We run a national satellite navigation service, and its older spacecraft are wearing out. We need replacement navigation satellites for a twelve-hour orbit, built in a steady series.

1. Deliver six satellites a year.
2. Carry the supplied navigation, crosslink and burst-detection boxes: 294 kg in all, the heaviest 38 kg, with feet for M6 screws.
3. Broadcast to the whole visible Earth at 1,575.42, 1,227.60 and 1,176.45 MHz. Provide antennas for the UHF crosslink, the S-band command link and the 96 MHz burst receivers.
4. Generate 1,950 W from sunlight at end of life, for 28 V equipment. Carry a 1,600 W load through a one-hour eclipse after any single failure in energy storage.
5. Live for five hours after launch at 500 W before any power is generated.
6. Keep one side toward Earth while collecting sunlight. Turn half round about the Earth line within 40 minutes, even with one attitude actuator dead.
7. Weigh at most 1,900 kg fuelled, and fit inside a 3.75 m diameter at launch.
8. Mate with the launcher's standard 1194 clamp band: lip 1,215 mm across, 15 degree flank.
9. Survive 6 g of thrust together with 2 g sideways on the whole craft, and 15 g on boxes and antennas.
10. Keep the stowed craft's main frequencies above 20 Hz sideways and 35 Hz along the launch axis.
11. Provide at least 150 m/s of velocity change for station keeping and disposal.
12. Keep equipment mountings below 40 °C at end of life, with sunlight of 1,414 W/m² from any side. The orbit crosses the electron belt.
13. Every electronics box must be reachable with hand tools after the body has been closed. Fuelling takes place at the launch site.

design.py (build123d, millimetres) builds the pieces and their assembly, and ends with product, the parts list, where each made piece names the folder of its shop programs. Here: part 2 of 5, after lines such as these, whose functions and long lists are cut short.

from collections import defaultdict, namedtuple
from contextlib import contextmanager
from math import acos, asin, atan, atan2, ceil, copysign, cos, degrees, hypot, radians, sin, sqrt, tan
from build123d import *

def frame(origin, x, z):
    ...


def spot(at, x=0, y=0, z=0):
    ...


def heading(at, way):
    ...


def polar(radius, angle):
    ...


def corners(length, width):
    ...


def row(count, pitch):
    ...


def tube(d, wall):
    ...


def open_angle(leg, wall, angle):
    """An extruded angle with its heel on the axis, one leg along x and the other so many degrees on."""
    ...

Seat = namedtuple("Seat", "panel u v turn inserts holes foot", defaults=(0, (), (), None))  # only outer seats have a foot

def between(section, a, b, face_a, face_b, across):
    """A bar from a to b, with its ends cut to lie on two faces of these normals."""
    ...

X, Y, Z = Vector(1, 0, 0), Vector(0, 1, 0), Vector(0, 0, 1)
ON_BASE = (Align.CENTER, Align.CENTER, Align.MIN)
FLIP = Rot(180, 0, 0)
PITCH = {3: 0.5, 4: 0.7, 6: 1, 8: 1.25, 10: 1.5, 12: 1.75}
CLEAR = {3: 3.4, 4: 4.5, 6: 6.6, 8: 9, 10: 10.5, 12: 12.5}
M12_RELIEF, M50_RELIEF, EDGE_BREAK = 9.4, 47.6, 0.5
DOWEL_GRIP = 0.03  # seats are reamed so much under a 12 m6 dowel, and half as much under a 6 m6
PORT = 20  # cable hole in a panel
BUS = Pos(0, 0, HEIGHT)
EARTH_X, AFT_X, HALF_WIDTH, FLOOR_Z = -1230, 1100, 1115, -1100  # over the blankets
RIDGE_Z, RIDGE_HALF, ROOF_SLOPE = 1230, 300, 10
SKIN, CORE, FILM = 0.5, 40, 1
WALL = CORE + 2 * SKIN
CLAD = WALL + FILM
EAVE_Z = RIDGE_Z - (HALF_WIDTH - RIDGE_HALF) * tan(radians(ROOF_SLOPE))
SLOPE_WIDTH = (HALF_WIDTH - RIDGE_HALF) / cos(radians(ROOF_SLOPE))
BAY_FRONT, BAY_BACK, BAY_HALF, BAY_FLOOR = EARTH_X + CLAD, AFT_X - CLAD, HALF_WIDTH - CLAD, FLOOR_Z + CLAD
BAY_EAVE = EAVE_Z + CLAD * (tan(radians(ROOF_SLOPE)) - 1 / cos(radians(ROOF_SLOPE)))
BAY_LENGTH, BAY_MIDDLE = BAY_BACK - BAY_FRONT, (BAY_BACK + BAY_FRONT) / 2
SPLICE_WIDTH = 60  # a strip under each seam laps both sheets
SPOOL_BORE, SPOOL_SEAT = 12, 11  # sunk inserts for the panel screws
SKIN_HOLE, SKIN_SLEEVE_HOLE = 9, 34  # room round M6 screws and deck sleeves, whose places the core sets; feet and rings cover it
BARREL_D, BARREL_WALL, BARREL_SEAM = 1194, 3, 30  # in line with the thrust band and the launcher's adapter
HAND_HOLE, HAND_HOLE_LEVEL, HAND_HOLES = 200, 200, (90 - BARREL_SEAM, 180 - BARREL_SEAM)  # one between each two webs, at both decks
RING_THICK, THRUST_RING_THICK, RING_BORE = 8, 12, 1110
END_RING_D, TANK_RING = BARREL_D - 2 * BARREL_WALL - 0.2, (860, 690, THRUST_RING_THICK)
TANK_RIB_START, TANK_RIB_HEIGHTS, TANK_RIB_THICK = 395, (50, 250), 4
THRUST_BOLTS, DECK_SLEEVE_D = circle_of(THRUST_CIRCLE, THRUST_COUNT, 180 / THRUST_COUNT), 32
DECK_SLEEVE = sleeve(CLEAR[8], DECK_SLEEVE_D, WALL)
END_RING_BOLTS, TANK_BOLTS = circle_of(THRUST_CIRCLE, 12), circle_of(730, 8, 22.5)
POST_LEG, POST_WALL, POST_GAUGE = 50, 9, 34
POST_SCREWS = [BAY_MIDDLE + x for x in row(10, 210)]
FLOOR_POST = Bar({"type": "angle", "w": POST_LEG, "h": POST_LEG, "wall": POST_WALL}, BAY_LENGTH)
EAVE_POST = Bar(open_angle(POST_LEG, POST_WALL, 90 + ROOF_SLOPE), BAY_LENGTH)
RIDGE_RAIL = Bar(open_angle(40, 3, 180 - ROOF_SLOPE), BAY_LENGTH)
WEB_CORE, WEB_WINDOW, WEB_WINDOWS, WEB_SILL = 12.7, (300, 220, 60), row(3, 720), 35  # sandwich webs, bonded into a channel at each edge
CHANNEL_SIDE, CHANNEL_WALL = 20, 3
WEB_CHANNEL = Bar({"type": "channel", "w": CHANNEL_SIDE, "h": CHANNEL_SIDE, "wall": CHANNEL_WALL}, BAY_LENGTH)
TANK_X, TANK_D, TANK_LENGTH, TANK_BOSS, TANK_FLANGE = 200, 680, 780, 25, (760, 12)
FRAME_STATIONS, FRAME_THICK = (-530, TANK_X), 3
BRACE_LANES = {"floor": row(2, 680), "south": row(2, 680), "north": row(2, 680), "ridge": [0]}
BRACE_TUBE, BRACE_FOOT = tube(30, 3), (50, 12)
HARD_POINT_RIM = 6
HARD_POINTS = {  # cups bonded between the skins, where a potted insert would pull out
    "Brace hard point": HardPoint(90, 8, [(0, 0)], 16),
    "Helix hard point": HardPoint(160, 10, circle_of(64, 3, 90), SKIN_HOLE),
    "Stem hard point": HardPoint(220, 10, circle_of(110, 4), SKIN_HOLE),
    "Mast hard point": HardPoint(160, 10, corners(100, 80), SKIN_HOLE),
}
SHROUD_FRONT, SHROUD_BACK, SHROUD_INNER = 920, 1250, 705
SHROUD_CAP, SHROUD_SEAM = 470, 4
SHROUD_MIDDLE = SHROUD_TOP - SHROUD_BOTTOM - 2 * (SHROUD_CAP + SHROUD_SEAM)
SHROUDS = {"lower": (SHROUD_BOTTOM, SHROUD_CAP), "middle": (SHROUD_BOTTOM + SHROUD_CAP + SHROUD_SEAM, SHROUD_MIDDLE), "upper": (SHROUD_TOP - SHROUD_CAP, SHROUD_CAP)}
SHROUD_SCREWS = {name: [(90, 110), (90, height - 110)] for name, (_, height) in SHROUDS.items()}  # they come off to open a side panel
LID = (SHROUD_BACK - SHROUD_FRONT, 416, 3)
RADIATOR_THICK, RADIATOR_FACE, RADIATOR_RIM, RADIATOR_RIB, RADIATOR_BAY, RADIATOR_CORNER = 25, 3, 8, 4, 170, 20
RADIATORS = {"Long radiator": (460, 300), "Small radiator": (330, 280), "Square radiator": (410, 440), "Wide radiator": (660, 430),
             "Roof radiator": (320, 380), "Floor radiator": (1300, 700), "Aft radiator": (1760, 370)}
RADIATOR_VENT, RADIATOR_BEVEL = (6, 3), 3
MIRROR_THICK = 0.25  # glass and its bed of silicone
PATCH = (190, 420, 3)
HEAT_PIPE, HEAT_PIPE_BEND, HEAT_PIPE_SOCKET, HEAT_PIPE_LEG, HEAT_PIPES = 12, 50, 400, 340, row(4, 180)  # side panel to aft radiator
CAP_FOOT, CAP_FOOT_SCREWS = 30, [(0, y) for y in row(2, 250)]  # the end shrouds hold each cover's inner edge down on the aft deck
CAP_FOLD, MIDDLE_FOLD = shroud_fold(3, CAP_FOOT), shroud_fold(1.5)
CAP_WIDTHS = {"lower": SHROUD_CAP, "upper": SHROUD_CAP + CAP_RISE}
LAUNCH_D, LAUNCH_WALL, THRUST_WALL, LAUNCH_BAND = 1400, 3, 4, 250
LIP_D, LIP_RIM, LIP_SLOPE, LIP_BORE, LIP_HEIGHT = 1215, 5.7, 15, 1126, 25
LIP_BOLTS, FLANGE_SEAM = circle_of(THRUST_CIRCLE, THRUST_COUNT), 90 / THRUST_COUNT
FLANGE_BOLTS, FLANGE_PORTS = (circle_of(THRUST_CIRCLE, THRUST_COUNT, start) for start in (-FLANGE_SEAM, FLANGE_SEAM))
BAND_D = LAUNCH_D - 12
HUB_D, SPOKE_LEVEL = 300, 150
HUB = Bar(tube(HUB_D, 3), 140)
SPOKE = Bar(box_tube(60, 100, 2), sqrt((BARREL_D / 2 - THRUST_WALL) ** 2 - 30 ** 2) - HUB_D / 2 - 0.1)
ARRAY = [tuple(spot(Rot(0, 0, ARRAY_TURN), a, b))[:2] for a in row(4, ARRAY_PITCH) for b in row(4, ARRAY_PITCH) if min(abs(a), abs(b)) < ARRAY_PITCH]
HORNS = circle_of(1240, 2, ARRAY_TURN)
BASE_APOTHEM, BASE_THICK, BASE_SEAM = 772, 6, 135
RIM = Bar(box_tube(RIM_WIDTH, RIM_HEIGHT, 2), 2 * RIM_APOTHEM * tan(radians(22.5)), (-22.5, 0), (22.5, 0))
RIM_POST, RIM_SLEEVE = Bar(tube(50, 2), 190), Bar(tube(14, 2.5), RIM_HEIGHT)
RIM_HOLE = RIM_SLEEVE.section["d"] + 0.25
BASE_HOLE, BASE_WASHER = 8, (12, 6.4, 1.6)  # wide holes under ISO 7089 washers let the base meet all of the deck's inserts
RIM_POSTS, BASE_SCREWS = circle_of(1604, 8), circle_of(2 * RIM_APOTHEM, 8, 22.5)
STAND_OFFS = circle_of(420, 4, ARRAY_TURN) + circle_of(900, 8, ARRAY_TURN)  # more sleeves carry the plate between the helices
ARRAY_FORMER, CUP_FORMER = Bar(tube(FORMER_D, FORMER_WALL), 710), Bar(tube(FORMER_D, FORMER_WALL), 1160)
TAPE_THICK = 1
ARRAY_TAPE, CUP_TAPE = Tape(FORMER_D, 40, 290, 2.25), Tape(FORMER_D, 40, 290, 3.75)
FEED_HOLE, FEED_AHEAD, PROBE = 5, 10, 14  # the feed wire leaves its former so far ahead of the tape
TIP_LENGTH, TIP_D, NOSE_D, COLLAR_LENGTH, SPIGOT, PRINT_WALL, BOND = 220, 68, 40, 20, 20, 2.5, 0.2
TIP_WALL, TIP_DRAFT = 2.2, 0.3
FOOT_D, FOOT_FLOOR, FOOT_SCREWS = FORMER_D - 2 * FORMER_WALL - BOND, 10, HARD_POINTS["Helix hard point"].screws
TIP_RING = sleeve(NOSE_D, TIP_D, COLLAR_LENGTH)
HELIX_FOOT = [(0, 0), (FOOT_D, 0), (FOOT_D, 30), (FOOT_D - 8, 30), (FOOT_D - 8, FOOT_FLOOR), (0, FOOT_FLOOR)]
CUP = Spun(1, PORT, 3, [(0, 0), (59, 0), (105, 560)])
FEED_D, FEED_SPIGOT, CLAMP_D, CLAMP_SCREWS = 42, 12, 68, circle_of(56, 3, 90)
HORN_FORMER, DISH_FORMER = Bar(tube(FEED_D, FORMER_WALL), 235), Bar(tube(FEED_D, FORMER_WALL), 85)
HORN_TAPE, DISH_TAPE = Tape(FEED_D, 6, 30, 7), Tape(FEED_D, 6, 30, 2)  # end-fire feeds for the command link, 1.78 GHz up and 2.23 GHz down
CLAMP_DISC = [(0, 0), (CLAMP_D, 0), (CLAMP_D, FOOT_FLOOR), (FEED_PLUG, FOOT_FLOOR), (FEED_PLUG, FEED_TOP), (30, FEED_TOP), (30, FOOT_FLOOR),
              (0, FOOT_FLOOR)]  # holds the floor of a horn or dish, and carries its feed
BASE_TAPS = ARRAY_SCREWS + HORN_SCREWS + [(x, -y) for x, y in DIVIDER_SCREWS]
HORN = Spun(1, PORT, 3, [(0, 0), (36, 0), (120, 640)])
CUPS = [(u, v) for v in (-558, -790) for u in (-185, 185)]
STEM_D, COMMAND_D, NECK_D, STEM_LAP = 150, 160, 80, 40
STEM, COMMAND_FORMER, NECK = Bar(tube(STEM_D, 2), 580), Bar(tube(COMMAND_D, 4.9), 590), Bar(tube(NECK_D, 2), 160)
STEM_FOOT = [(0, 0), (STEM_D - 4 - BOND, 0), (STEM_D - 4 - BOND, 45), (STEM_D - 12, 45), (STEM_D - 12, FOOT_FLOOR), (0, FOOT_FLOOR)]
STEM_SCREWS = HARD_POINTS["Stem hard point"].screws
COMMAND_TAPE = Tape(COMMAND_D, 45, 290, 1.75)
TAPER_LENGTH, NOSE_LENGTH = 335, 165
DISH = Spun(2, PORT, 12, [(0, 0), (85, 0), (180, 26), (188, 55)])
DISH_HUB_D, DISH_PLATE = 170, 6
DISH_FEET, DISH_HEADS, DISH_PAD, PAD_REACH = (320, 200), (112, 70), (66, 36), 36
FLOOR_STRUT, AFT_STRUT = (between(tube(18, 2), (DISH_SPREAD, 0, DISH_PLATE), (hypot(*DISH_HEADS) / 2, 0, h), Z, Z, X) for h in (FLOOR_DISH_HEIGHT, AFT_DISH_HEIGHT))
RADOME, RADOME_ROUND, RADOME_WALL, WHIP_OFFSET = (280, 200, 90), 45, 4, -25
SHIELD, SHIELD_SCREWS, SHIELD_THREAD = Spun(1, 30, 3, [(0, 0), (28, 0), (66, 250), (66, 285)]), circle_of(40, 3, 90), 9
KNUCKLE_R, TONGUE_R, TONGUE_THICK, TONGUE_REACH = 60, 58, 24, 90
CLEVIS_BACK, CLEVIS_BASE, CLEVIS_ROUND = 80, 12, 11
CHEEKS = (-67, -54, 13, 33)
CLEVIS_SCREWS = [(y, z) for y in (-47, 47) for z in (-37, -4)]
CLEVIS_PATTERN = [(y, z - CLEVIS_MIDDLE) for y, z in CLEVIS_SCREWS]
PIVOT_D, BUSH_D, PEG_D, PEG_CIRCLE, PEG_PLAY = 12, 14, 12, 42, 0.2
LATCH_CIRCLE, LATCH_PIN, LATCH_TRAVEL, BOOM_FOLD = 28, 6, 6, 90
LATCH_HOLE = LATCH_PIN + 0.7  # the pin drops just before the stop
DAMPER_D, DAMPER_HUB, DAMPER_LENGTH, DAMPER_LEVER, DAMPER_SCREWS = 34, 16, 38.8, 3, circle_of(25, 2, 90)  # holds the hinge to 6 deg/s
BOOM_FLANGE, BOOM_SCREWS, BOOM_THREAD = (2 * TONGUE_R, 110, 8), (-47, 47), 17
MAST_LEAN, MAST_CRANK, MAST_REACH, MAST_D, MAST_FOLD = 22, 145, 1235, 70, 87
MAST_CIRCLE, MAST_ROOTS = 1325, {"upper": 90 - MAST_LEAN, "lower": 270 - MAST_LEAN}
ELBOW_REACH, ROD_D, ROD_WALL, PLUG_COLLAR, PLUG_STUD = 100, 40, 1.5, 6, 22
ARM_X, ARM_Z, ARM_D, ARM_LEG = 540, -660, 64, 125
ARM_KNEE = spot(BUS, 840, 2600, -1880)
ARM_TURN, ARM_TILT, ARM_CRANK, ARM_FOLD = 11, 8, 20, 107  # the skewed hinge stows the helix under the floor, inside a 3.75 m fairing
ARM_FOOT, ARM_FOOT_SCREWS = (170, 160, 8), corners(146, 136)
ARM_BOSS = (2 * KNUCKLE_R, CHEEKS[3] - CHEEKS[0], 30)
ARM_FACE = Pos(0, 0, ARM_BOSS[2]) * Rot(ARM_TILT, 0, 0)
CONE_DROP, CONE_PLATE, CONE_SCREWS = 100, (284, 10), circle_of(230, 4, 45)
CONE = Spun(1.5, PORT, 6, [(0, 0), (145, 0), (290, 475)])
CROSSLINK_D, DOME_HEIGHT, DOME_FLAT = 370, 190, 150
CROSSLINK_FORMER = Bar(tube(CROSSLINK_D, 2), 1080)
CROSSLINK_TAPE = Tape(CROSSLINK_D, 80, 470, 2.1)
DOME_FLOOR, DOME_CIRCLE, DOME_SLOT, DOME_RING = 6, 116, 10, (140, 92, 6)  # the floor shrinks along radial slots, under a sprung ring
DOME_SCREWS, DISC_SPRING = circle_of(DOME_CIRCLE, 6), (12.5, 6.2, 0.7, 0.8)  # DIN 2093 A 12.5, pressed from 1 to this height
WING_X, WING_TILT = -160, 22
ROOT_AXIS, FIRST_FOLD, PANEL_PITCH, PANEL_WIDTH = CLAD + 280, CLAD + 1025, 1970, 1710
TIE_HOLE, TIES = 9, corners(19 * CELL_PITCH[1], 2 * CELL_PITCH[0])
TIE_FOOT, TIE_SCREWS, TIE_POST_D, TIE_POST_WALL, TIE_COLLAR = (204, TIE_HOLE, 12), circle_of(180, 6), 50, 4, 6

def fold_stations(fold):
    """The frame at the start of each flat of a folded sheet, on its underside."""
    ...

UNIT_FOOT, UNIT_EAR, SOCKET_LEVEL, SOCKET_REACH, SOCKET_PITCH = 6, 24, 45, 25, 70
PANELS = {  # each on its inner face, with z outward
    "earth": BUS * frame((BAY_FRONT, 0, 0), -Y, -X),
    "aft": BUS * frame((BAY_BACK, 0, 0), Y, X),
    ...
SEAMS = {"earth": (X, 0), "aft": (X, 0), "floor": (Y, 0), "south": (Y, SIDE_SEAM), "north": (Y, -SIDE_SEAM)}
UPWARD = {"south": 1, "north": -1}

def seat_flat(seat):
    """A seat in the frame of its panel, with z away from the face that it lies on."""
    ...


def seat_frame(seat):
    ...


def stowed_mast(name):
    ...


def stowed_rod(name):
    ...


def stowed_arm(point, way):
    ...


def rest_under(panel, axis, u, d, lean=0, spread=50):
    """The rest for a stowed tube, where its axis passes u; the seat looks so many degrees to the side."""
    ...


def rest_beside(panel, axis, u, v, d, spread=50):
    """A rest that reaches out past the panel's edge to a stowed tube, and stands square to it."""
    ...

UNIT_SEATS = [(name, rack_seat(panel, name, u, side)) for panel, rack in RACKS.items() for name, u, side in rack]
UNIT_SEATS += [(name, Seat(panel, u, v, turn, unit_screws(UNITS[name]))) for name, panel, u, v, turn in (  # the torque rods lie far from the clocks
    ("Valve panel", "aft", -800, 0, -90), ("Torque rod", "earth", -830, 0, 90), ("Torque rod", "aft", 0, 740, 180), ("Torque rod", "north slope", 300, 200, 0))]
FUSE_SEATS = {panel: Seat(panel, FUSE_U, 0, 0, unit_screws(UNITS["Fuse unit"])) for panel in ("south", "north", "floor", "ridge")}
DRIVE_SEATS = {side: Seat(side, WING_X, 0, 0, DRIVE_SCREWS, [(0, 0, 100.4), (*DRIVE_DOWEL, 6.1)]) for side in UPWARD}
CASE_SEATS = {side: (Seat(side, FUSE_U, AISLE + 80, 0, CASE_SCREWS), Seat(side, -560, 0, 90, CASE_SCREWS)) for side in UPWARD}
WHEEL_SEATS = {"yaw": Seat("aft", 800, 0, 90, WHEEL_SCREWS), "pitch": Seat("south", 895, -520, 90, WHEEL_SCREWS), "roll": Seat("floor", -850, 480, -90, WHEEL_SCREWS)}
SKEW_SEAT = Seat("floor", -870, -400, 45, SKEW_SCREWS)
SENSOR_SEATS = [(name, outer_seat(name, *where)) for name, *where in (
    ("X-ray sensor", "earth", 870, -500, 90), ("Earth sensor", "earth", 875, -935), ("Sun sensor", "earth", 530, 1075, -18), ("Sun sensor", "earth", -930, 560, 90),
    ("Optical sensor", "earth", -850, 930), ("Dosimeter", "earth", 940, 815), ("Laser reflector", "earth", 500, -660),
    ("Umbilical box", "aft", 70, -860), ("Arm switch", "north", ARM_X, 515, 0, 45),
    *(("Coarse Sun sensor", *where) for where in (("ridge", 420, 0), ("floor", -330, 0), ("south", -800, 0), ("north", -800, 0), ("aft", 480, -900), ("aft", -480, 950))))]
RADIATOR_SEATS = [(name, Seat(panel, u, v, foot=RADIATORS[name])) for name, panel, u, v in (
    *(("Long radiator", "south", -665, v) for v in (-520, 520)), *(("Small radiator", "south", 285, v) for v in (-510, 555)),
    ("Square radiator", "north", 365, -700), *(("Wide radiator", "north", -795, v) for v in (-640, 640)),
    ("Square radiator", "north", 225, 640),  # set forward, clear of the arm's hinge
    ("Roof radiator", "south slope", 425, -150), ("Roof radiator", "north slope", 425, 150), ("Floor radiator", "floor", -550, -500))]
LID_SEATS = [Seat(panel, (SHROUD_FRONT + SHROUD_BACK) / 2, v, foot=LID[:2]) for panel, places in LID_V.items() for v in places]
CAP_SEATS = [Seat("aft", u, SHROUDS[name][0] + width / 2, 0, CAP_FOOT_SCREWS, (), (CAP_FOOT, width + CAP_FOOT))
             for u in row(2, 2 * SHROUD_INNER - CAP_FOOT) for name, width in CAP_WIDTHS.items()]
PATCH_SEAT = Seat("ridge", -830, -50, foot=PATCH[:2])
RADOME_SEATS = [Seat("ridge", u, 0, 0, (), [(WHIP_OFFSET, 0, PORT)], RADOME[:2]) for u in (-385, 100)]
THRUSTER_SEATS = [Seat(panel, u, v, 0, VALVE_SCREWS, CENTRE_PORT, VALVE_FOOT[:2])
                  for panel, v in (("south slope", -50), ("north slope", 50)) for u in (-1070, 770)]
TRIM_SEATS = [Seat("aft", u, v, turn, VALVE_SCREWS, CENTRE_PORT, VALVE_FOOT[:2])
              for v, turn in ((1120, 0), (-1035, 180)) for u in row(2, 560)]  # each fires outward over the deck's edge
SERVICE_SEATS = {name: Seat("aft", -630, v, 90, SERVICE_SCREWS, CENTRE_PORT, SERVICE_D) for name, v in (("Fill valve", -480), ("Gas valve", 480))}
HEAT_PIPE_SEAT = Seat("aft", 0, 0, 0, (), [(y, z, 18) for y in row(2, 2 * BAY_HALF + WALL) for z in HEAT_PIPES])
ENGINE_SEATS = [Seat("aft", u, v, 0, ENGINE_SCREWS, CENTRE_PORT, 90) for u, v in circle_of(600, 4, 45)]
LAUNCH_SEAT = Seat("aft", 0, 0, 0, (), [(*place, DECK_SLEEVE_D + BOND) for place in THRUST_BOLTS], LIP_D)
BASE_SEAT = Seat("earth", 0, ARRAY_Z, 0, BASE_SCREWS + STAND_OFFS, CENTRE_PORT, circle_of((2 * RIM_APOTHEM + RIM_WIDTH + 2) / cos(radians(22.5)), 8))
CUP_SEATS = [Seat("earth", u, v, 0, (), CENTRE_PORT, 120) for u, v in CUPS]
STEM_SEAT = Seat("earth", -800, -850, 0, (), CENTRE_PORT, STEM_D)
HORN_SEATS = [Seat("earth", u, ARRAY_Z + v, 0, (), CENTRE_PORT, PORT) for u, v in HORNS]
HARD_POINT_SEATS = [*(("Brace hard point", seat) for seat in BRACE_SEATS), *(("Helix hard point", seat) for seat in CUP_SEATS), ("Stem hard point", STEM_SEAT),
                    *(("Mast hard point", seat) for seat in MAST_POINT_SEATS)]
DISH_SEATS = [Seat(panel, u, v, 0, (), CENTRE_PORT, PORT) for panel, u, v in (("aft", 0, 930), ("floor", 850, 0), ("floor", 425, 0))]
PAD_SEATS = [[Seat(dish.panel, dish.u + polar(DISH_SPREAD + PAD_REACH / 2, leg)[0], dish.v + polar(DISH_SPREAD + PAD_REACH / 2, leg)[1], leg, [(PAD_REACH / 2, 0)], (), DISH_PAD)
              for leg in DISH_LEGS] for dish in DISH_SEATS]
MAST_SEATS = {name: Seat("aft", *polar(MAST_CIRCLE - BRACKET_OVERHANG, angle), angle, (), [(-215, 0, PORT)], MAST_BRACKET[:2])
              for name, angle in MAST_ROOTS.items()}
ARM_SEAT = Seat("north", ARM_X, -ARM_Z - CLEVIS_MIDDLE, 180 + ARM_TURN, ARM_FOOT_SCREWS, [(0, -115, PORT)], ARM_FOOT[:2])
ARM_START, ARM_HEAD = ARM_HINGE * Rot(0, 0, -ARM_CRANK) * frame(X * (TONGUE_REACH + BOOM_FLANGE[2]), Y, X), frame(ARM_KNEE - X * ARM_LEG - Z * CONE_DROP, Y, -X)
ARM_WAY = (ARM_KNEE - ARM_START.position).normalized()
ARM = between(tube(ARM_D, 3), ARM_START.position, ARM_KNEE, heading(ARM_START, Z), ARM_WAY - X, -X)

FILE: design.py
ARM_STUB = between(tube(ARM_D, 3), ARM_KNEE, ARM_KNEE - X * ARM_LEG, ARM_WAY - X, -X, ARM_WAY - X)

# Launch restraints: every cord draws its load down on a post or into a rest
REST_FOOT, REST_SCREWS, REST_THICK, REST_BASE, REST_OFFSET = (124, 124, 6), corners(100, 100), 6, 80, 20
WIDE_REST_BASE, REST_PLAY = 112, 0.2
RESTS = {"Upper mast rest": rest_under("north slope", stowed_mast("upper"), 170, MAST_D),
         "Upper rod rest": rest_under("north slope", stowed_rod("upper"), -640, ROD_D),
         "Lower mast rest": rest_under("floor", stowed_mast("lower"), 200, MAST_D),
         "Lower rod rest": rest_under("floor", stowed_rod("lower"), -640, ROD_D),
         "Arm rest": rest_beside("floor", stowed_arm(ARM_KNEE, ARM_WAY), -1060, -960, ARM_D),  # as near the knee as lets the cone swing past
         "Helix rest": rest_under("floor", stowed_arm(ARM_HEAD.position, X), -915, CROSSLINK_D + 2 * TAPE_THICK, -30, 22)}
TRIPOD_X, TRIPOD_TUBE, TRIPOD_FOOT, TRIPOD_SCREWS = -1940, tube(20, 1.5), (76, 36, 8), [(-26, 0), (26, 0)]  # under each stowed rod, whose hubs slide aft as it lifts
TRIPOD_FEET = {"upper": [(-700, 800, 20), (-690, 1115, 10), (-200, 1150, 10)], "lower": [(345, -680, 0), (585, -1025, 0), (70, -1025, 0)]}
TRIPOD_SEATS = {name: [Seat("earth", *foot, TRIPOD_SCREWS, (), TRIPOD_FOOT[:2]) for foot in feet] for name, feet in TRIPOD_FEET.items()}
CRADLE, CRADLE_MOUTH, CRADLE_LEGS = (66, 68, REST_THICK), 10, [(0, -60), (-15, -33), (15, -33)]  # the cord runs down the first leg
CRADLES = {name: frame((TRIPOD_X, *tuple(stowed_rod(name).position)[1:]), (0, *polar(1, angle + 90)), -X) for name, angle in MAST_ROOTS.items()}
TRIPOD_LEGS = {name: [between(TRIPOD_TUBE, spot(seat_frame(seat), 0, 0, TRIPOD_FOOT[2]), spot(CRADLES[name], *head), X, X, X) for seat, head in zip(seats, CRADLE_LEGS)]
               for name, seats in TRIPOD_SEATS.items()}
HOLD_DOWN, HOLD_DOWN_FOOT, HOLD_DOWN_SCREWS = (36, 30), (80, 40, UNIT_FOOT), [(-30, 0), (30, 0)]  # inside the body
STACK_X = WING_X + FIRST_FOLD - PANEL_PITCH / 2 - ROOT_AXIS
TIE_SEATS = {side: [Seat(side, STACK_X + u, v, 0, TIE_SCREWS, (), TIE_FOOT[0]) for u, v in TIES] for side in UPWARD}
HOLD_DOWN_SEATS = [[Seat(*seat[:3], 90, HOLD_DOWN_SCREWS, [(0, 0, TIE_HOLE)]) for seat in seats]
                   for seats in (*TIE_SEATS.values(), *([rest.seat] for rest in RESTS.values()), *(feet[:1] for feet in TRIPOD_SEATS.values()))]
SEATS = [*sum(HOLD_DOWN_SEATS, []), *(seat for _, seat in UNIT_SEATS + SENSOR_SEATS + RADIATOR_SEATS), *FUSE_SEATS.values(), *DRIVE_SEATS.values(),
         *sum(CASE_SEATS.values(), ()), *sum(TIE_SEATS.values(), []), *(rest.seat for rest in RESTS.values()), *SERVICE_SEATS.values(), HEAT_PIPE_SEAT,
         *WHEEL_SEATS.values(), SKEW_SEAT, *LID_SEATS, *CAP_SEATS, PATCH_SEAT, *RADOME_SEATS, *THRUSTER_SEATS, *TRIM_SEATS, *ENGINE_SEATS, LAUNCH_SEAT, BASE_SEAT,
         *CUP_SEATS, STEM_SEAT, *HORN_SEATS, *DISH_SEATS, *sum(PAD_SEATS, []), *MAST_SEATS.values(), *sum(TRIPOD_SEATS.values(), []), ARM_SEAT]
EDGE_INSERTS = {**dict.fromkeys(UPWARD, row(5, 115) + row(2, 1534)), "floor": row(8, 240), "ridge": row(2, 360), "south slope": [100], "north slope": [-100]}
EDGE_DEPTH = 16
PANEL_ORDER = ("aft", "earth", "floor", "south slope", "north slope", "ridge", "south", "north")  # the sides are the hatches


# ---------------------------------------------------------------- shapes that many pieces share

def drill(places, d, plane=Plane.XY):
    """Through holes square to the plane, in the part being built."""
    with Locations(plane), Locations(*places):
        Hole(d / 2)


def sink(places, d, depth, plane):
    """Blind holes below the plane, in the part being built."""
    with Locations(plane), Locations(*places):
        Cylinder(d / 2, depth, align=(Align.CENTER, Align.CENTER, Align.MAX), mode=Mode.SUBTRACT)


def tap(places, d, depth, plane):
    sink(places, d, depth, plane)
    sink(places, d - PITCH[d], depth + 3 * PITCH[d], plane)


def top(z):
    return Plane.XY.offset(z)


def underside(z):
    return Plane((0, 0, z), x_dir=X, z_dir=-Z)


def seen_from_below(places):
    return [(x, -y) for x, y in places]


def sawn(bar):
    """A length of stock along z."""
    s, spare = bar.section, 100
    with BuildPart() as piece:
        with BuildSketch(top(-spare)):
            if "d" in s:
                Circle(s["d"] / 2)
                if "wall" in s:
                    Circle(s["d"] / 2 - s["wall"], mode=Mode.SUBTRACT)
            elif s["type"] == "box":
                Rectangle(s["w"], s["h"])
                Rectangle(s["w"] - 2 * s["wall"], s["h"] - 2 * s["wall"], mode=Mode.SUBTRACT)
            elif s["type"] == "channel":
                Rectangle(s["w"], s["h"], align=(Align.CENTER, Align.MIN))
                with Locations((0, s["wall"])):
                    Rectangle(s["w"] - 2 * s["wall"], s["h"], align=(Align.CENTER, Align.MIN), mode=Mode.SUBTRACT)
            else:
                shape = open_angle(s["w"], s["wall"], 90) if s["type"] == "angle" else s
                Polygon(*shape["outline"], align=None)
                for hole in shape["holes"]:
                    Polygon(*hole, align=None, mode=Mode.SUBTRACT)
        extrude(amount=bar.length + 2 * spare)
        for z, (mitre, bevel), keep in ((0, bar.start, Keep.TOP), (bar.length, bar.end, Keep.BOTTOM)):
            split(bisect_by=Plane((0, 0, z), z_dir=(-tan(radians(mitre)), -tan(radians(bevel)), 1)), keep=keep)
    return piece.part


def broken(outline):
    """A turned outline as (radius, z), with a lead-in chamfer on each outer corner."""
    points, out = [Vector(d / 2, z) for d, z in outline], []
    for before, corner, after in zip(points[-1:] + points, points, points[1:] + points[:1]):
        a, b = (corner - before).normalized(), (after - corner).normalized()
        out += [corner - a * EDGE_BREAK, corner + b * EDGE_BREAK] if corner.X and a.cross(b).Z > 0.9 else [corner]
    return [(p.X, p.Y) for p in out]


def revolved(points):
    with BuildPart() as piece:
        with BuildSketch(Plane.XZ):
            Polygon(*points, align=None)
        revolve(axis=Axis.Z)
    return piece.part


def turned(outline):
    return revolved(broken(outline))


def plain(outline):
    return revolved([(d / 2, z) for d, z in outline])


def mandrel_line(shell):
    with BuildLine() as line:
        FilletPolyline((shell.hole / 2, 0), *shell.mandrel[1:], radius=shell.radius)
    return line.wire()


def spun(shell):
    """A shell whose inside lies on the mandrel; its floor is below z = 0."""
    with BuildPart() as piece:
        with BuildSketch(Plane.XZ):
            with BuildLine():
                ends = []
                for shift in (0, shell.thickness):
                    runs = []
                    for edge in mandrel_line(shell).edges().sort_by(lambda e: e.center().X + e.center().Y):
                        way = 1 if sum(edge @ 1) > sum(edge @ 0) else -1
                        a, b, c = [edge @ t + (edge % t).cross(Z) * shift * way for t in (0, 0.5, 1)][::way]
                        Line(a, c) if edge.geom_type == GeomType.LINE else ThreePointArc(a, b, c)
                        runs += [a, c]
                    ends.append((runs[0], runs[-1]))
                for inner, outer in zip(*ends):
                    Line(inner, outer)
            make_face()
        revolve(axis=Axis.Z)
    return piece.part


def folded(fold, width):
    """Bent sheet; the first flat starts at the origin and runs along x."""
    t = fold.thickness
    with BuildPart() as piece:
        for at, flat, angle in zip(fold_stations(fold), fold.flats, (*fold.angles, 0)):
            with Locations(at):
                Box(flat, width, t, align=Align.MIN)
            if angle:
                with BuildSketch(Plane(at * frame((flat, 0, 0), Y, X))):
                    Rectangle(width, t, align=Align.MIN)
                centre = t + fold.radius if angle > 0 else -fold.radius
                revolve(axis=Axis(spot(at, flat, 0, centre), Y * -angle), revolution_arc=abs(angle))
    return piece.part


def plate(size, corner, *holes):
    """A rounded plate on z = 0; holes are (places, diameter)."""
    with BuildPart() as piece:
        with BuildSketch():
            RectangleRounded(size[0], size[1], corner)
        extrude(amount=size[2])
        for places, d in holes:
            drill(places, d)
    return piece.part


def disc(outside, bore, thickness, *holes, half=False):
    with BuildPart() as piece:
        Cylinder(outside / 2, thickness, align=ON_BASE)
        if bore:
            Hole(bore / 2)
        for places, d in holes:
            drill(places, d)
        if half:
            split(bisect_by=Plane.XZ, keep=Keep.BOTTOM)
    return piece.part


def tape_radius(tape):
    return (tape.former + TAPE_THICK) / 2 + 0.05


def wound(tape):
    radius = tape_radius(tape)
    with BuildPart() as piece:
        with BuildLine():
            Helix(tape.pitch, tape.pitch * tape.turns, radius)
        with BuildSketch(Plane.XZ):
            with Locations((radius, 0)):
                Rectangle(TAPE_THICK, tape.width)
        sweep(is_frenet=True)
    return piece.part


def torsion_spring(coil):
    """Close coils, drawn as a ring, that start on +x; both legs leave along the tangent."""
    rise, r = coil.pitch * coil.angle / 360, coil.wire / 2
    with BuildPart() as piece:
        with BuildSketch(Plane.XZ):
            with Locations((coil.radius, rise / 2)):
                Rectangle(coil.wire + 0.04, rise + coil.wire + 0.04)
        revolve(axis=Axis.Z)
        with Locations(frame((coil.radius, 0, 0), X, -Y), Rot(0, 0, coil.angle) * frame((coil.radius, 0, rise), X, Y)):
            Cylinder(r, coil.leg, align=ON_BASE)
    return piece.part


# ---------------------------------------------------------------- core structure

POSTS = {  # heel in (y, z), direction of the first leg, opening, and the panels on its two legs
    "south floor": ((-BAY_HALF, BAY_FLOOR), 0, 90, ("floor", "south")),
    "north floor": ((BAY_HALF, BAY_FLOOR), 90, 90, ("north", "floor")),
    "north eave": ((BAY_HALF, BAY_EAVE), 180 - ROOF_SLOPE, 90 + ROOF_SLOPE, ("north slope", "north")),
    "south eave": ((-BAY_HALF, BAY_EAVE), 270, 90 + ROOF_SLOPE, ("south", "south slope")),
}
CORE_AXIS = BUS * frame((BAY_FRONT, 0, 0), Y, X)


def post_frame(name):
    heel, turn, _, _ = POSTS[name]
    return Pos(*heel) * Rot(0, 0, turn)


def post_screws(opening):
    """For each leg of a post, the frames of its tapped holes, with z outward."""
    return [[Rot(0, 0, turn) * frame((POST_GAUGE, 0, x - BAY_FRONT), X, out) for x in POST_SCREWS] for turn, out in ((0, -Y), (opening, Y))]


def web_line(name):
    """Direction and outer radius of a web, whose outer channel lies against both legs of its post."""
    _, turn, opening, _ = POSTS[name]
    throat = post_frame(name) * Pos(POST_WALL / tan(radians(opening / 2)), POST_WALL)
    first = atan2(-throat.position.Y, -throat.position.X) - radians(turn)
    second = radians(opening) - first
    setback = CHANNEL_SIDE / (tan(first) + tan(second))
    middle = (spot(throat, setback / cos(first)) + spot(throat, *polar(setback / cos(second), opening))) / 2
    return degrees(atan2(middle.Y, middle.X)), middle.length - 0.05


def web_depth(name):
    return web_line(name)[1] - BARREL_D / 2 - 2 * CHANNEL_WALL

def brace(panel, u, v):
    """Square on the thrust tube, and mitred on its foot."""
    foot = spot(PANELS[panel], u, v, -BRACE_FOOT[1])
    way = (foot - spot(BUS, u)).normalized()
    return between(BRACE_TUBE, spot(BUS, u) + way * BARREL_D / 2, foot, way, heading(PANELS[panel], Z), heading(PANELS[panel], -Y if v < 0 else Y))


def post(bar, opening):
    with BuildPart() as piece:
        add(sawn(bar))
        for at in sum(post_screws(opening), []):
            sink([(0, 0)], 6, POST_WALL, Plane(at))
    return piece.part


def shear_web(name, thickness):
    """A skin or the core of a web: x runs along the body from its middle, y outward from the inner channel."""
    with BuildPart() as piece:
        with BuildSketch():
            Rectangle(BAY_LENGTH, web_depth(name), align=(Align.CENTER, Align.MIN))
            with Locations(*((x, WEB_SILL + WEB_WINDOW[1] / 2) for x in WEB_WINDOWS)):
                RectangleRounded(*WEB_WINDOW, mode=Mode.SUBTRACT)
        extrude(amount=thickness)
    return piece.part


def make_floor_post():
    return post(FLOOR_POST, 90)


def make_eave_post():
    return post(EAVE_POST, 90 + ROOF_SLOPE)


def make_ridge_rail():
    return sawn(RIDGE_RAIL)


def make_floor_web():
    return shear_web("north floor", SKIN)


def make_eave_web():
    return shear_web("north eave", SKIN)


def make_floor_web_core():
    return shear_web("north floor", WEB_CORE)


def make_eave_web_core():
    return shear_web("north eave", WEB_CORE)


def make_web_channel():
    return sawn(WEB_CHANNEL)


def make_ring_frame():
    return disc(END_RING_D, TANK_RING[0] + 0.2, FRAME_THICK)


FLOOR_BRACE, SIDE_BRACE, RIDGE_BRACE = (brace(panel, TANK_X, BRACE_LANES[panel][0]) for panel in ("floor", "north", "ridge"))


def make_floor_brace():
    return sawn(FLOOR_BRACE)


def make_side_brace():
    return sawn(SIDE_BRACE)


def make_ridge_brace():
    return sawn(RIDGE_BRACE)


def make_brace_foot():
    return disc(BRACE_FOOT[0], 8, BRACE_FOOT[1])


def make_barrel():
    """A quarter of the thrust tube: half its girth and half its length. The hand holes are cut in the flat, so their edges are radial."""
    r = BARREL_D / 2
    with BuildPart() as piece:
        add(disc(BARREL_D, BARREL_D - 2 * BARREL_WALL, BAY_LENGTH / 2, half=True))
        for angle in HAND_HOLES:
            for reach in (r - 20, r + 5):
                with BuildSketch(Plane(Rot(0, 0, angle) * frame((reach, 0, BAY_LENGTH / 2 - HAND_HOLE_LEVEL), Y, X))):
                    Ellipse(reach * tan(HAND_HOLE / BARREL_D), HAND_HOLE / 2)
            loft(mode=Mode.SUBTRACT)
    return piece.part


def make_end_ring():
    """Carries the Earth deck; notched for the leads of the two upper cups."""
    return disc(END_RING_D, RING_BORE, RING_THICK, (END_RING_BOLTS, 6), (CUPS[:2], PORT))


def make_thrust_ring():
    return disc(END_RING_D, RING_BORE, THRUST_RING_THICK, (THRUST_BOLTS, 8))


def make_deck_sleeve():
    """Takes the launch loads through the aft deck, metal to metal."""
    return turned(DECK_SLEEVE)


def make_tank_ring():
    return disc(*TANK_RING, (TANK_BOLTS, 8))


def make_tank_rib():
    """x is the radius; it stands in line with a shear web."""
    inner, outer = TANK_RIB_START, END_RING_D / 2
    with BuildPart() as piece:
        with BuildSketch():
            Polygon((inner, 0), (outer, 0), (outer, TANK_RIB_HEIGHTS[1]), (inner, TANK_RIB_HEIGHTS[0]), align=None)
        extrude(amount=TANK_RIB_THICK)
    return piece.part


# ---------------------------------------------------------------- sandwich panels and blankets

def panel_outline(panel, blanket=False):
    """The decks close the ends of the body; each blanket also covers the edges of the neighbouring panels."""
    if panel in ("earth", "aft"):
        inset = 0 if blanket else FILM + 0.2
        y = SHROUD_INNER - 4 if blanket and panel == "aft" else HALF_WIDTH - inset
        half = [(y, FLOOR_Z + inset), (y, RIDGE_Z - (y - RIDGE_HALF) * tan(radians(ROOF_SLOPE)) - inset), (RIDGE_HALF, RIDGE_Z - inset)]
        return half + [(-u, v) for u, v in reversed(half)]
    front, back = (EARTH_X + FILM, AFT_X - FILM) if blanket else (BAY_FRONT, BAY_BACK)
    if panel in UPWARD:
        back = SHROUD_FRONT - 1 if blanket else back
        low, high = sorted(UPWARD[panel] * z for z in ((FLOOR_Z + FILM, EAVE_Z - 1.2) if blanket else (BAY_FLOOR + 0.5, EAVE_Z - CLAD - 0.5)))
    else:
        half, gap = {"floor": (HALF_WIDTH, FILM + 0.2), "ridge": (RIDGE_HALF, 4)}.get(panel, (SLOPE_WIDTH / 2, 4))
        high = half - (0.1 if blanket else gap)
        low = -high
    return [(front, low), (back, low), (back, high), (front, high)]


def flat_on(panel, point):
    return tuple(spot(PANELS[panel].inverse(), *point))[:2]


def inserts(panel):
    """Threaded M6 inserts for the equipment."""
    shrouds = [(SHROUD_FRONT + x, UPWARD[panel] * (low + y)) for name, (low, _) in SHROUDS.items() for x, y in SHROUD_SCREWS[name] if panel in UPWARD]
    return shrouds + [tuple(spot(seat_flat(seat), *p))[:2] for seat in SEATS if seat.panel == panel for p in seat.inserts]


def hard_points(panel):
    return [(name, seat) for name, seat in HARD_POINT_SEATS if seat.panel == panel]


def hard_point_outline(name):
    d, floor, _, _ = HARD_POINTS[name]
    bore = d - 2 * HARD_POINT_RIM
    return [(0, 0), (d, 0), (d, CORE), (bore, CORE), (bore, floor), (0, floor)]


def hard_point(name, screw, port=0):
    with BuildPart() as piece:
        add(turned(hard_point_outline(name)))
        drill(seen_from_below(HARD_POINTS[name].screws), screw)
        if port:
            drill([(0, 0)], port)
    return piece.part


def make_brace_hard_point():
    return hard_point("Brace hard point", CLEAR[8])


def make_helix_hard_point():
    return hard_point("Helix hard point", 6, PORT)


def make_stem_hard_point():
    return hard_point("Stem hard point", 6, PORT)


def make_mast_hard_point():
    return hard_point("Mast hard point", 6)


def ports(panel):
    return [(tuple(spot(seat_flat(seat), x, y))[:2], d) for seat in SEATS if seat.panel == panel for x, y, d in seat.holes]


def edge_screws(deck, panels=EDGE_INSERTS):
    """Screws through a deck into the edges of the long panels."""
    end = BAY_FRONT if deck == "earth" else BAY_BACK
    return [flat_on(deck, spot(PANELS[panel], end, v, WALL / 2)) for panel in panels for v in EDGE_INSERTS[panel]]


def frame_screws(panel):
    """Screws through a panel into the posts or the end ring; the aft deck is held by the launch ring's bolts."""
    if panel in ("earth", "aft"):
        return END_RING_BOLTS if panel == "earth" else []
    return [flat_on(panel, (CORE_AXIS * post_frame(name) * at).position) for name, (_, _, opening, carried) in POSTS.items()
            for on, leg in zip(carried, post_screws(opening)) if on == panel for at in leg]


def spools(panel):
    return frame_screws(panel) + (edge_screws(panel) if panel in ("earth", "aft") else [])


def keep_half(seam, half):
    if half:
        across, at = seam
        split(bisect_by=Plane(across * at, z_dir=across), keep=Keep.BOTTOM if half == "A" else Keep.TOP)


def skin(panel, half=""):
    """Inner and outer skins are alike, since every insert goes right through."""
    sleeves = THRUST_BOLTS if panel == LAUNCH_SEAT.panel else []
    with BuildPart() as piece:
        with BuildSketch():
            Polygon(*panel_outline(panel), align=None)
            for places, d in ((inserts(panel), SKIN_HOLE), (spools(panel), SPOOL_BORE), (sleeves, SKIN_SLEEVE_HOLE), *(([p], d + 0.4) for p, d in ports(panel))):
                if places:
                    with Locations(*places):
                        Circle(d / 2, mode=Mode.SUBTRACT)
            for name, seat in hard_points(panel):
                with Locations(Pos(seat.u, seat.v) * Rot(0, 0, seat.turn)), Locations(*HARD_POINTS[name].screws):
                    Circle(HARD_POINTS[name].skin_hole / 2, mode=Mode.SUBTRACT)
        extrude(amount=SKIN)
        keep_half(SEAMS.get(panel), half)
    return piece.part


def splice_strip(panel, level=0, play=0):
    """The room along a panel's seam, one skin thick."""
    across, at = SEAMS[panel]
    return Pos(across * at + Z * level) * Rot(0, 0, 90 * across.Y) * Box(SPLICE_WIDTH + play, 2 * BAY_LENGTH, SKIN, align=ON_BASE)


def splice(panel):
    strip = splice_strip(panel)
    with BuildPart() as piece:
        add(skin(panel))
        add(strip, mode=Mode.INTERSECT)
    return piece.part


def blanket(panel, half=""):
    """Layered film, cut out round everything that stands on the skin."""
    with BuildPart() as piece:
        with BuildSketch():
            Polygon(*panel_outline(panel, blanket=True), align=None)
            for place, d in ports(panel) + [(p, SPOOL_BORE) for p in edge_screws("earth", UPWARD) if panel == "earth"]:
                with Locations(place):
                    Circle(d / 2 + 0.5, mode=Mode.SUBTRACT)
            for seat in (s for s in SEATS if s.panel == panel and s.foot):
                with Locations(Pos(seat.u, seat.v) * Rot(0, 0, seat.turn)):
                    if isinstance(seat.foot, list):
                        Polygon(*seat.foot, align=None, mode=Mode.SUBTRACT)
                    elif isinstance(seat.foot, tuple):
                        RectangleRounded(seat.foot[0] + 2, seat.foot[1] + 2, 2, mode=Mode.SUBTRACT)
                    else:
                        Circle(seat.foot / 2 + 1, mode=Mode.SUBTRACT)
        extrude(amount=FILM)
        keep_half((Y, 0) if panel == "aft" else SEAMS.get(panel), half)
    return piece.part


def make_core(panel):
    rebates = [splice_strip(panel, level, 1) for level in (0, CORE - SKIN) if panel in SEAMS]
    with BuildPart() as piece:
        with BuildSketch():
            Polygon(*panel_outline(panel), align=None)
        extrude(amount=CORE)
        for rebate in rebates:
            add(rebate, mode=Mode.SUBTRACT)
        if panel in UPWARD:
            with Locations(*((BAY_BACK, v, CORE / 2) for v in HEAT_PIPES)):
                Box(2 * HEAT_PIPE_SOCKET + 4, HEAT_PIPE + 0.3, HEAT_PIPE + 0.3, mode=Mode.SUBTRACT)  # greased sockets beside the panel's own heat pipes
        drill(inserts(panel), 6)
        for place, d in ports(panel) + [((seat.u, seat.v), HARD_POINTS[name].d + BOND) for name, seat in hard_points(panel)]:
            drill([place], d)
        if spools(panel):
            drill(spools(panel), CLEAR[6])
            sink(spools(panel), SPOOL_BORE, WALL - SKIN - SPOOL_SEAT, top(CORE))
        for v in EDGE_INSERTS.get(panel, ()):
            for end, out in ((BAY_FRONT, -X), (BAY_BACK, X)):
                sink([(0, 0)], 6, EDGE_DEPTH, Plane((end, v, CORE / 2), z_dir=out))
    return piece.part


def make_earth_skin_a():
    return skin("earth", "A")


def make_earth_skin_b():
    return skin("earth", "B")


def make_aft_skin_a():
    return skin("aft", "A")


def make_aft_skin_b():
    return skin("aft", "B")


def make_south_skin_a():
    return skin("south", "A")


def make_south_skin_b():
    return skin("south", "B")


def make_north_skin_a():
    return skin("north", "A")


def make_north_skin_b():
    return skin("north", "B")


def make_floor_skin_a():
    return skin("floor", "A")


def make_floor_skin_b():
    return skin("floor", "B")


def make_ridge_skin():
    return skin("ridge")


def make_south_slope_skin():
    return skin("south slope")


def make_north_slope_skin():
    return skin("north slope")


def make_earth_splice():
    return splice("earth")


def make_aft_splice():
    return splice("aft")


def make_floor_splice():
    return splice("floor")


def make_south_splice():
    return splice("south")


def make_north_splice():
    return splice("north")


def make_earth_blanket_a():
    return blanket("earth", "A")


def make_earth_blanket_b():
    return blanket("earth", "B")


def make_aft_blanket_a():
    return blanket("aft", "A")


def make_aft_blanket_b():
    return blanket("aft", "B")


def make_south_blanket_a():
    return blanket("south", "A")


def make_south_blanket_b():
    return blanket("south", "B")


def make_north_blanket_a():
    return blanket("north", "A")


def make_north_blanket_b():
    return blanket("north", "B")


def make_floor_blanket_a():
    return blanket("floor", "A")


def make_floor_blanket_b():
    return blanket("floor", "B")


def make_ridge_blanket():
    return blanket("ridge")


def make_south_slope_blanket():
    return blanket("south slope")


def make_north_slope_blanket():
    return blanket("north slope")


# ---------------------------------------------------------------- radiators, shrouds and launch ring

def radiator_bays(name):
    """Size and centres of the pockets between the ribs on a radiator's back."""
    counts = [max(round(side / RADIATOR_BAY), 1) for side in RADIATORS[name]]
    pitches = [(side - 2 * RADIATOR_RIM + RADIATOR_RIB) / n for side, n in zip(RADIATORS[name], counts)]
    return [p - RADIATOR_RIB for p in pitches], [(x, y) for x in row(counts[0], pitches[0]) for y in row(counts[1], pitches[1])]


def radiator_vents(name):
    """A notch through rim and ribs lets the air out of each row of pockets."""
    return sorted({y for _, y in radiator_bays(name)[1]})


def radiator(name):
    size, centres = radiator_bays(name)
    with BuildPart() as piece:
        add(plate((*RADIATORS[name], RADIATOR_THICK), RADIATOR_CORNER))
        chamfer(piece.edges().group_by(Axis.Z)[-1], RADIATOR_BEVEL)
        with BuildSketch():
            with Locations(*centres):
                RectangleRounded(*size, RADIATOR_CORNER - RADIATOR_RIM)
        extrude(amount=RADIATOR_THICK - RADIATOR_FACE, mode=Mode.SUBTRACT)
        with Locations(*((0, y) for y in radiator_vents(name))):
            Box(RADIATORS[name][0], *RADIATOR_VENT, align=ON_BASE, mode=Mode.SUBTRACT)
    return piece.part


def make_long_radiator():
    return radiator("Long radiator")


def make_small_radiator():
    return radiator("Small radiator")


def make_square_radiator():
    return radiator("Square radiator")


def make_wide_radiator():
    return radiator("Wide radiator")


def make_roof_radiator():
    return radiator("Roof radiator")


def make_floor_radiator():
    return radiator("Floor radiator")


def make_aft_radiator():
    return radiator("Aft radiator")


def make_mirror_tiles(name):
    """Optical solar reflectors cover a radiator's face up to its bevel, and mirror the dark sky. They are drawn as one sheet."""
    length, width = (side - 2 * RADIATOR_BEVEL for side in RADIATORS[name])
    return plate((length, width, MIRROR_THICK), RADIATOR_CORNER - RADIATOR_BEVEL)


def make_roof_patch():
    return plate(PATCH, 10)


def make_shroud_lid():
    return plate(LID, 6)


def cap_foot(middle):
    """The face of an end shroud's foot that the screws bear on."""
    return Plane(fold_stations(CAP_FOLD)[3] * Pos(CAP_FOOT / 2 - CAP_FOLD.radius, middle) * FLIP)


def shroud(name, fold, width):
    with BuildPart() as piece:
        add(folded(fold, width))
        drill(SHROUD_SCREWS[name], CLEAR[6] + 0.4)
        if name in CAP_WIDTHS:
            drill(CAP_FOOT_SCREWS, CLEAR[6] + 0.4, cap_foot(width / 2))
    return piece.part


def make_middle_shroud():
    return shroud("middle", MIDDLE_FOLD, SHROUD_MIDDLE)


def make_lower_shroud():
    return shroud("lower", CAP_FOLD, SHROUD_CAP)


def make_north_shroud():
    """Its top edge climbs with the roof."""
    near = CAP_FOLD.thickness + CAP_FOLD.radius
    far, high = near + CAP_FOLD.flats[1], CAP_WIDTHS["upper"]
    with BuildPart() as piece:
        add(shroud("upper", CAP_FOLD, high))
        with BuildSketch(Plane.YZ):
            Polygon((SHROUD_CAP, 0), (high, 0), (high, far), (SHROUD_CAP, near), align=None)
        extrude(amount=LID[0], mode=Mode.SUBTRACT)
    return piece.part


def make_south_shroud():
    with BuildPart() as piece:
        mirror(make_north_shroud(), about=Plane.XZ)
    return piece.part


def make_launch_foot():
    return disc(LIP_D, RING_BORE, RING_THICK, (THRUST_BOLTS, CLEAR[8]))


def make_thrust_band():
    return disc(BARREL_D, BARREL_D - 2 * THRUST_WALL, LAUNCH_BAND, half=True)


def make_launch_band():
    return disc(BAND_D, BAND_D - 2 * LAUNCH_WALL, LAUNCH_BAND, half=True)


def make_launch_flange():
    """The larger holes let a driver reach the bolts in the foot."""
    return disc(LAUNCH_D, RING_BORE, RING_THICK, (FLANGE_BOLTS, CLEAR[8]), (FLANGE_PORTS, 16), half=True)


def make_lip_ring():
    r, lip, rim = BARREL_D / 2, LIP_D / 2, LIP_HEIGHT - LIP_RIM
    with BuildPart() as piece:
        add(revolved([(LIP_BORE / 2, 0), (r, 0), (r, rim - (lip - r) * tan(radians(LIP_SLOPE))), (lip, rim), (lip, LIP_HEIGHT), (LIP_BORE / 2, LIP_HEIGHT)]))
        drill(LIP_BOLTS, 8)
    return piece.part


def make_hub():
    return sawn(HUB)


def make_hub_cap():
    return disc(HUB_D, 10, HUB.section["wall"])


def make_spoke():
    return sawn(SPOKE)


# ---------------------------------------------------------------- antennas

def base_plate(keep):
    with BuildPart() as piece:
        with BuildSketch():
            RegularPolygon(BASE_APOTHEM, 8, major_radius=False)
        extrude(amount=BASE_THICK)
        drill(ARRAY + HORNS, PORT)
        drill(BASE_TAPS, 6)
        drill(BASE_SCREWS + STAND_OFFS, BASE_HOLE)
        split(bisect_by=Plane.XZ.rotated((0, 0, BASE_SEAM)), keep=keep)  # in halves
    return piece.part


def make_base_plate_a():
    return base_plate(Keep.BOTTOM)


def make_base_plate_b():
    return base_plate(Keep.TOP)


def make_top_rim():
    return sawn(RIM)


def make_foot_rim():
    with BuildPart() as piece:
        add(sawn(RIM))
        drill([(0, RIM.length / 2)], RIM_HOLE, Plane.XZ)
    return piece.part


def make_rim_sleeve():
    """Keeps a screw from crushing the rim or dishing the plate."""
    return sawn(RIM_SLEEVE)


def make_rim_post():
    return sawn(RIM_POST)


def antenna_foot(outline, screws):
    with BuildPart() as piece:
        add(turned(outline))
        drill([(0, 0)], 10)
        drill(screws, CLEAR[6])
    return piece.part


def make_helix_foot():
    return antenna_foot(HELIX_FOOT, FOOT_SCREWS)


def make_clamp_disc():
    return antenna_foot(CLAMP_DISC, CLAMP_SCREWS)


def make_stem_foot():
    return antenna_foot(STEM_FOOT, STEM_SCREWS)


def tape_start(bar, tape):
    return bar.length - tape.width / 2 - tape.pitch * tape.turns


def former_tube(bar, tape):
    with BuildPart() as piece:
        add(sawn(bar))
        sink([(0, tape_start(bar, tape))], FEED_HOLE, 8, Plane.YZ.offset(tape.former / 2))
    return piece.part


def make_array_former():
    return former_tube(ARRAY_FORMER, ARRAY_TAPE)


def make_cup_former():
    return former_tube(CUP_FORMER, CUP_TAPE)


def make_command_former():
    return former_tube(COMMAND_FORMER, COMMAND_TAPE)


def make_crosslink_former():
    return former_tube(CROSSLINK_FORMER, CROSSLINK_TAPE)


def make_horn_former():
    return former_tube(HORN_FORMER, HORN_TAPE)


def make_dish_former():
    return former_tube(DISH_FORMER, DISH_TAPE)


def make_stem():
    return sawn(STEM)


def make_neck():
    return sawn(NECK)


def make_array_tape():
    return wound(ARRAY_TAPE)


def make_cup_tape():
    return wound(CUP_TAPE)


def make_command_tape():
    return wound(COMMAND_TAPE)


def make_crosslink_tape():
    return wound(CROSSLINK_TAPE)


def make_horn_tape():
    return wound(HORN_TAPE)


def make_dish_tape():
    return wound(DISH_TAPE)


def taper(former, length, end_d, stub_d, stub):
    """A hollow cone that plugs into a former and ends in a stub; spigot and stub have draft."""
    r, plug = former.section["d"] / 2, former.section["d"] / 2 - former.section["wall"] - BOND / 2
    bore, shoulder = stub_d / 2 - TIP_WALL, length - TIP_WALL
    return revolved([(plug - TIP_WALL + TIP_DRAFT, -SPIGOT), (plug - 0.8, -SPIGOT), (plug - TIP_DRAFT, 1 - SPIGOT), (plug, 0), (r, 0), (r, 1.5), (end_d / 2, length),
                     (stub_d / 2, length), (stub_d / 2 - TIP_DRAFT, length + stub), (bore - TIP_DRAFT, length + stub), (bore, shoulder),
                     (end_d / 2 - TIP_WALL, shoulder), (plug - TIP_WALL - TIP_DRAFT, SPIGOT + 4), (plug - TIP_WALL, 0)])


def make_helix_tip():
    return taper(ARRAY_FORMER, TIP_LENGTH, TIP_D, NOSE_D - BOND, COLLAR_LENGTH + 6)


def make_tip_ring():
    """The tape's last turn on the taper is a plain ring."""
    return turned(TIP_RING)


def make_command_taper():
    return taper(COMMAND_FORMER, TAPER_LENGTH, NECK_D + 6, NECK_D - 4 - BOND, SPIGOT)


def make_command_nose():
    return taper(NECK, NOSE_LENGTH - 5, 30, 16, 5)


def dome(floor):
    r, flat = CROSSLINK_D / 2, DOME_FLAT / 2
    plug = r - CROSSLINK_FORMER.section["wall"] - BOND / 2
    bore, crown = plug - PRINT_WALL, (flat - 1, DOME_HEIGHT - PRINT_WALL)
    with BuildPart() as piece:
        with BuildSketch(Plane.XZ):
            with BuildLine():
                Polyline((bore, 0), (bore, -SPIGOT), (plug, -SPIGOT), (plug, 0), (r, 0))
                TangentArc((r, 0), (flat, DOME_HEIGHT), tangent=(0, 1))
                Polyline((flat, DOME_HEIGHT), (PORT / 2, DOME_HEIGHT), (PORT / 2, crown[1]), crown)
                TangentArc((bore, 0), crown, tangent=(0, 1))
            make_face()
            with Locations((PORT / 2, DOME_HEIGHT)):
                Rectangle(flat - PORT / 2, floor, align=(Align.MIN, Align.MAX))
        revolve(axis=Axis.Z)
    return piece.part


def make_crosslink_dome():
    with BuildPart() as piece:
        add(dome(DOME_FLOOR))
        with BuildSketch(top(DOME_HEIGHT)):
            with PolarLocations(DOME_CIRCLE / 2, len(DOME_SCREWS)):
                SlotOverall(DOME_SLOT, CLEAR[6])
        extrude(amount=-DOME_FLOOR, mode=Mode.SUBTRACT)
    return piece.part


def make_crosslink_cap():
    return dome(PRINT_WALL)


def make_dome_ring():
    return disc(*DOME_RING, (DOME_SCREWS, CLEAR[6]))


def screwed_shell(shell, places, screw=6):
    with BuildPart() as piece:
        add(spun(shell))
        drill(places, CLEAR[screw])
    return piece.part

def make_cup():
    return screwed_shell(CUP, FOOT_SCREWS)


def make_horn():
    return screwed_shell(HORN, CLAMP_SCREWS)


def make_cone():
    return screwed_shell(CONE, CONE_SCREWS + DOME_SCREWS)


def make_cone_plate():
    return disc(CONE_PLATE[0], 10, CONE_PLATE[1], (CONE_SCREWS + DOME_SCREWS, 6))


def make_arm():
    return sawn(ARM)


def make_arm_stub():
    return sawn(ARM_STUB)


def make_dish():
    return screwed_shell(DISH, CLAMP_SCREWS)


def make_dish_hub():
    return disc(DISH_HUB_D, PORT, DISH_PLATE, (CLAMP_SCREWS, 6))


def make_dish_pad():
    return plate((*DISH_PAD, DISH_PLATE), 8, ([(PAD_REACH / 2, 0)], CLEAR[6]))


def make_floor_strut():
    return sawn(FLOOR_STRUT)


def make_aft_strut():
    return sawn(AFT_STRUT)


def radome_form(inset):
    with BuildPart() as form:
        with BuildSketch():
            RectangleRounded(RADOME[0] - 2 * inset, RADOME[1] - 2 * inset, RADOME_ROUND + 20 - inset)
        extrude(amount=RADOME[2] - inset)
        fillet(form.edges().group_by(Axis.Z)[-1], RADOME_ROUND - inset)
    return form.part


def make_radome():
    with BuildPart() as piece:
        add(radome_form(0))
        add(radome_form(RADOME_WALL), mode=Mode.SUBTRACT)
        drill([(WHIP_OFFSET, 0)], CLEAR[12])
    return piece.part


def make_plume_shield():
    return screwed_shell(SHIELD, SHIELD_SCREWS, 3)


# ---------------------------------------------------------------- boom hinges and masts

def make_clevis():
    with BuildPart() as piece:
        with BuildSketch(top(CHEEKS[0])):
            Circle(KNUCKLE_R)
            Rectangle(CLEVIS_BACK, 2 * KNUCKLE_R, align=(Align.MAX, Align.CENTER))
        extrude(amount=CHEEKS[3] - CHEEKS[0])
        with BuildSketch(Plane.XZ):
            with Locations((CLEVIS_BASE - CLEVIS_BACK, CHEEKS[1])):
                RectangleRounded(3 * KNUCKLE_R, CHEEKS[2] - CHEEKS[1], CLEVIS_ROUND, align=Align.MIN)
        extrude(amount=KNUCKLE_R, both=True, mode=Mode.SUBTRACT)
        drill([(0, 0)], PIVOT_D - DOWEL_GRIP)
        drill([(-PEG_CIRCLE, 0)], PEG_D - DOWEL_GRIP)
        sink(DAMPER_SCREWS, CLEAR[4], CHEEKS[1] - CHEEKS[0], top(CHEEKS[1]))
        sink([(0, -LATCH_CIRCLE)], 12, CHEEKS[3] - CHEEKS[2], top(CHEEKS[3]))
        drill(CLEVIS_SCREWS, CLEAR[6], Plane.YZ)
    return piece.part


def tongue(shank, fold=BOOM_FOLD):
    """The round head, with its bush seat, stop slot, spring peg and latch hole, on a shank of this outline."""
    slack = degrees(PEG_PLAY / 2 / PEG_CIRCLE)
    with BuildPart() as piece:
        with BuildSketch():
            Circle(TONGUE_R)
            Polygon(*shank, align=None)
            with BuildLine(mode=Mode.PRIVATE):
                track = CenterArc((0, 0), PEG_CIRCLE, 180 - fold + slack, fold - 2 * slack)
            SlotArc(track, PEG_D + PEG_PLAY, mode=Mode.SUBTRACT)
        extrude(amount=TONGUE_THICK / 2, both=True)
        drill([(0, 0)], BUSH_D)
        drill([(PEG_CIRCLE, 0)], PEG_D - DOWEL_GRIP)
        drill([(0, -LATCH_CIRCLE)], LATCH_HOLE)
    return piece.part


def tongue_end(crank):
    return Plane.YZ.rotated((0, 0, -crank)).offset(TONGUE_REACH)


def straight_tongue(crank, fold):
    shank = [tuple(spot(Rot(0, 0, -crank), TONGUE_REACH / 2 + x, y))[:2] for x, y in corners(TONGUE_REACH, 2 * TONGUE_R)]
    with BuildPart() as piece:
        add(tongue(shank, fold))
        tap([(y, 0) for y in BOOM_SCREWS], 8, BOOM_THREAD, tongue_end(crank))
    return piece.part


def make_boom_tongue():
    return straight_tongue(0, BOOM_FOLD)


def make_arm_tongue():
    return straight_tongue(ARM_CRANK, ARM_FOLD)


def make_arm_foot():
    """Tilts the arm's hinge, and spreads its load over the panel."""
    with BuildPart() as piece:
        Box(*ARM_BOSS[:2], 2 * ARM_BOSS[2], align=ON_BASE)
        split(bisect_by=Plane(ARM_FACE), keep=Keep.BOTTOM)
        add(plate(ARM_FOOT, 10, (ARM_FOOT_SCREWS, CLEAR[6])))
        tap(CLEVIS_PATTERN, 6, 12, Plane(ARM_FACE))
    return piece.part


def launch_rest(name):
    _, base, reach, height, r, lean, spread, _ = RESTS[name]
    centre, half, mouth = Pos(reach, height) * Rot(0, 0, lean), r * sin(radians(spread)) + 5, r * cos(radians(spread))
    head = [tuple(spot(centre, x, -depth))[:2] for x, depth in ((half, r + 10), (half, mouth), (-half, mouth), (-half, r + 10))]
    with BuildPart() as piece:
        with BuildSketch():
            Polygon((-base / 2, 0), (base / 2, 0), *head, align=None)
            with Locations(centre):
                Circle(r, mode=Mode.SUBTRACT)
        extrude(amount=REST_THICK)
    return piece.part


def make_upper_mast_rest():
    return launch_rest("Upper mast rest")


def make_upper_rod_rest():
    return launch_rest("Upper rod rest")


def make_lower_mast_rest():
    return launch_rest("Lower mast rest")


def make_lower_rod_rest():
    return launch_rest("Lower rod rest")


def make_arm_rest():
    return launch_rest("Arm rest")


def make_helix_rest():
    return launch_rest("Helix rest")


def make_rest_foot():
    return plate(REST_FOOT, 12, (REST_SCREWS, CLEAR[6]), ([(0, 0)], TIE_HOLE))


def make_tripod_foot():
    return plate(TRIPOD_FOOT, 8, (TRIPOD_SCREWS, CLEAR[6]), ([(0, 0)], TIE_HOLE))


def make_rod_cradle():
    with BuildPart() as piece:
        with BuildSketch():
            with Locations((0, -CRADLE_MOUTH)):
                RectangleRounded(*CRADLE[:2], 8, align=(Align.CENTER, Align.MAX))
            Circle(ROD_D / 2 + 0.2, mode=Mode.SUBTRACT)
        extrude(amount=CRADLE[2])
        drill(CRADLE_LEGS[:1], TIE_HOLE)
    return piece.part


def make_upper_leg_a():
    return sawn(TRIPOD_LEGS["upper"][0])


def make_upper_leg_b():
    return sawn(TRIPOD_LEGS["upper"][1])
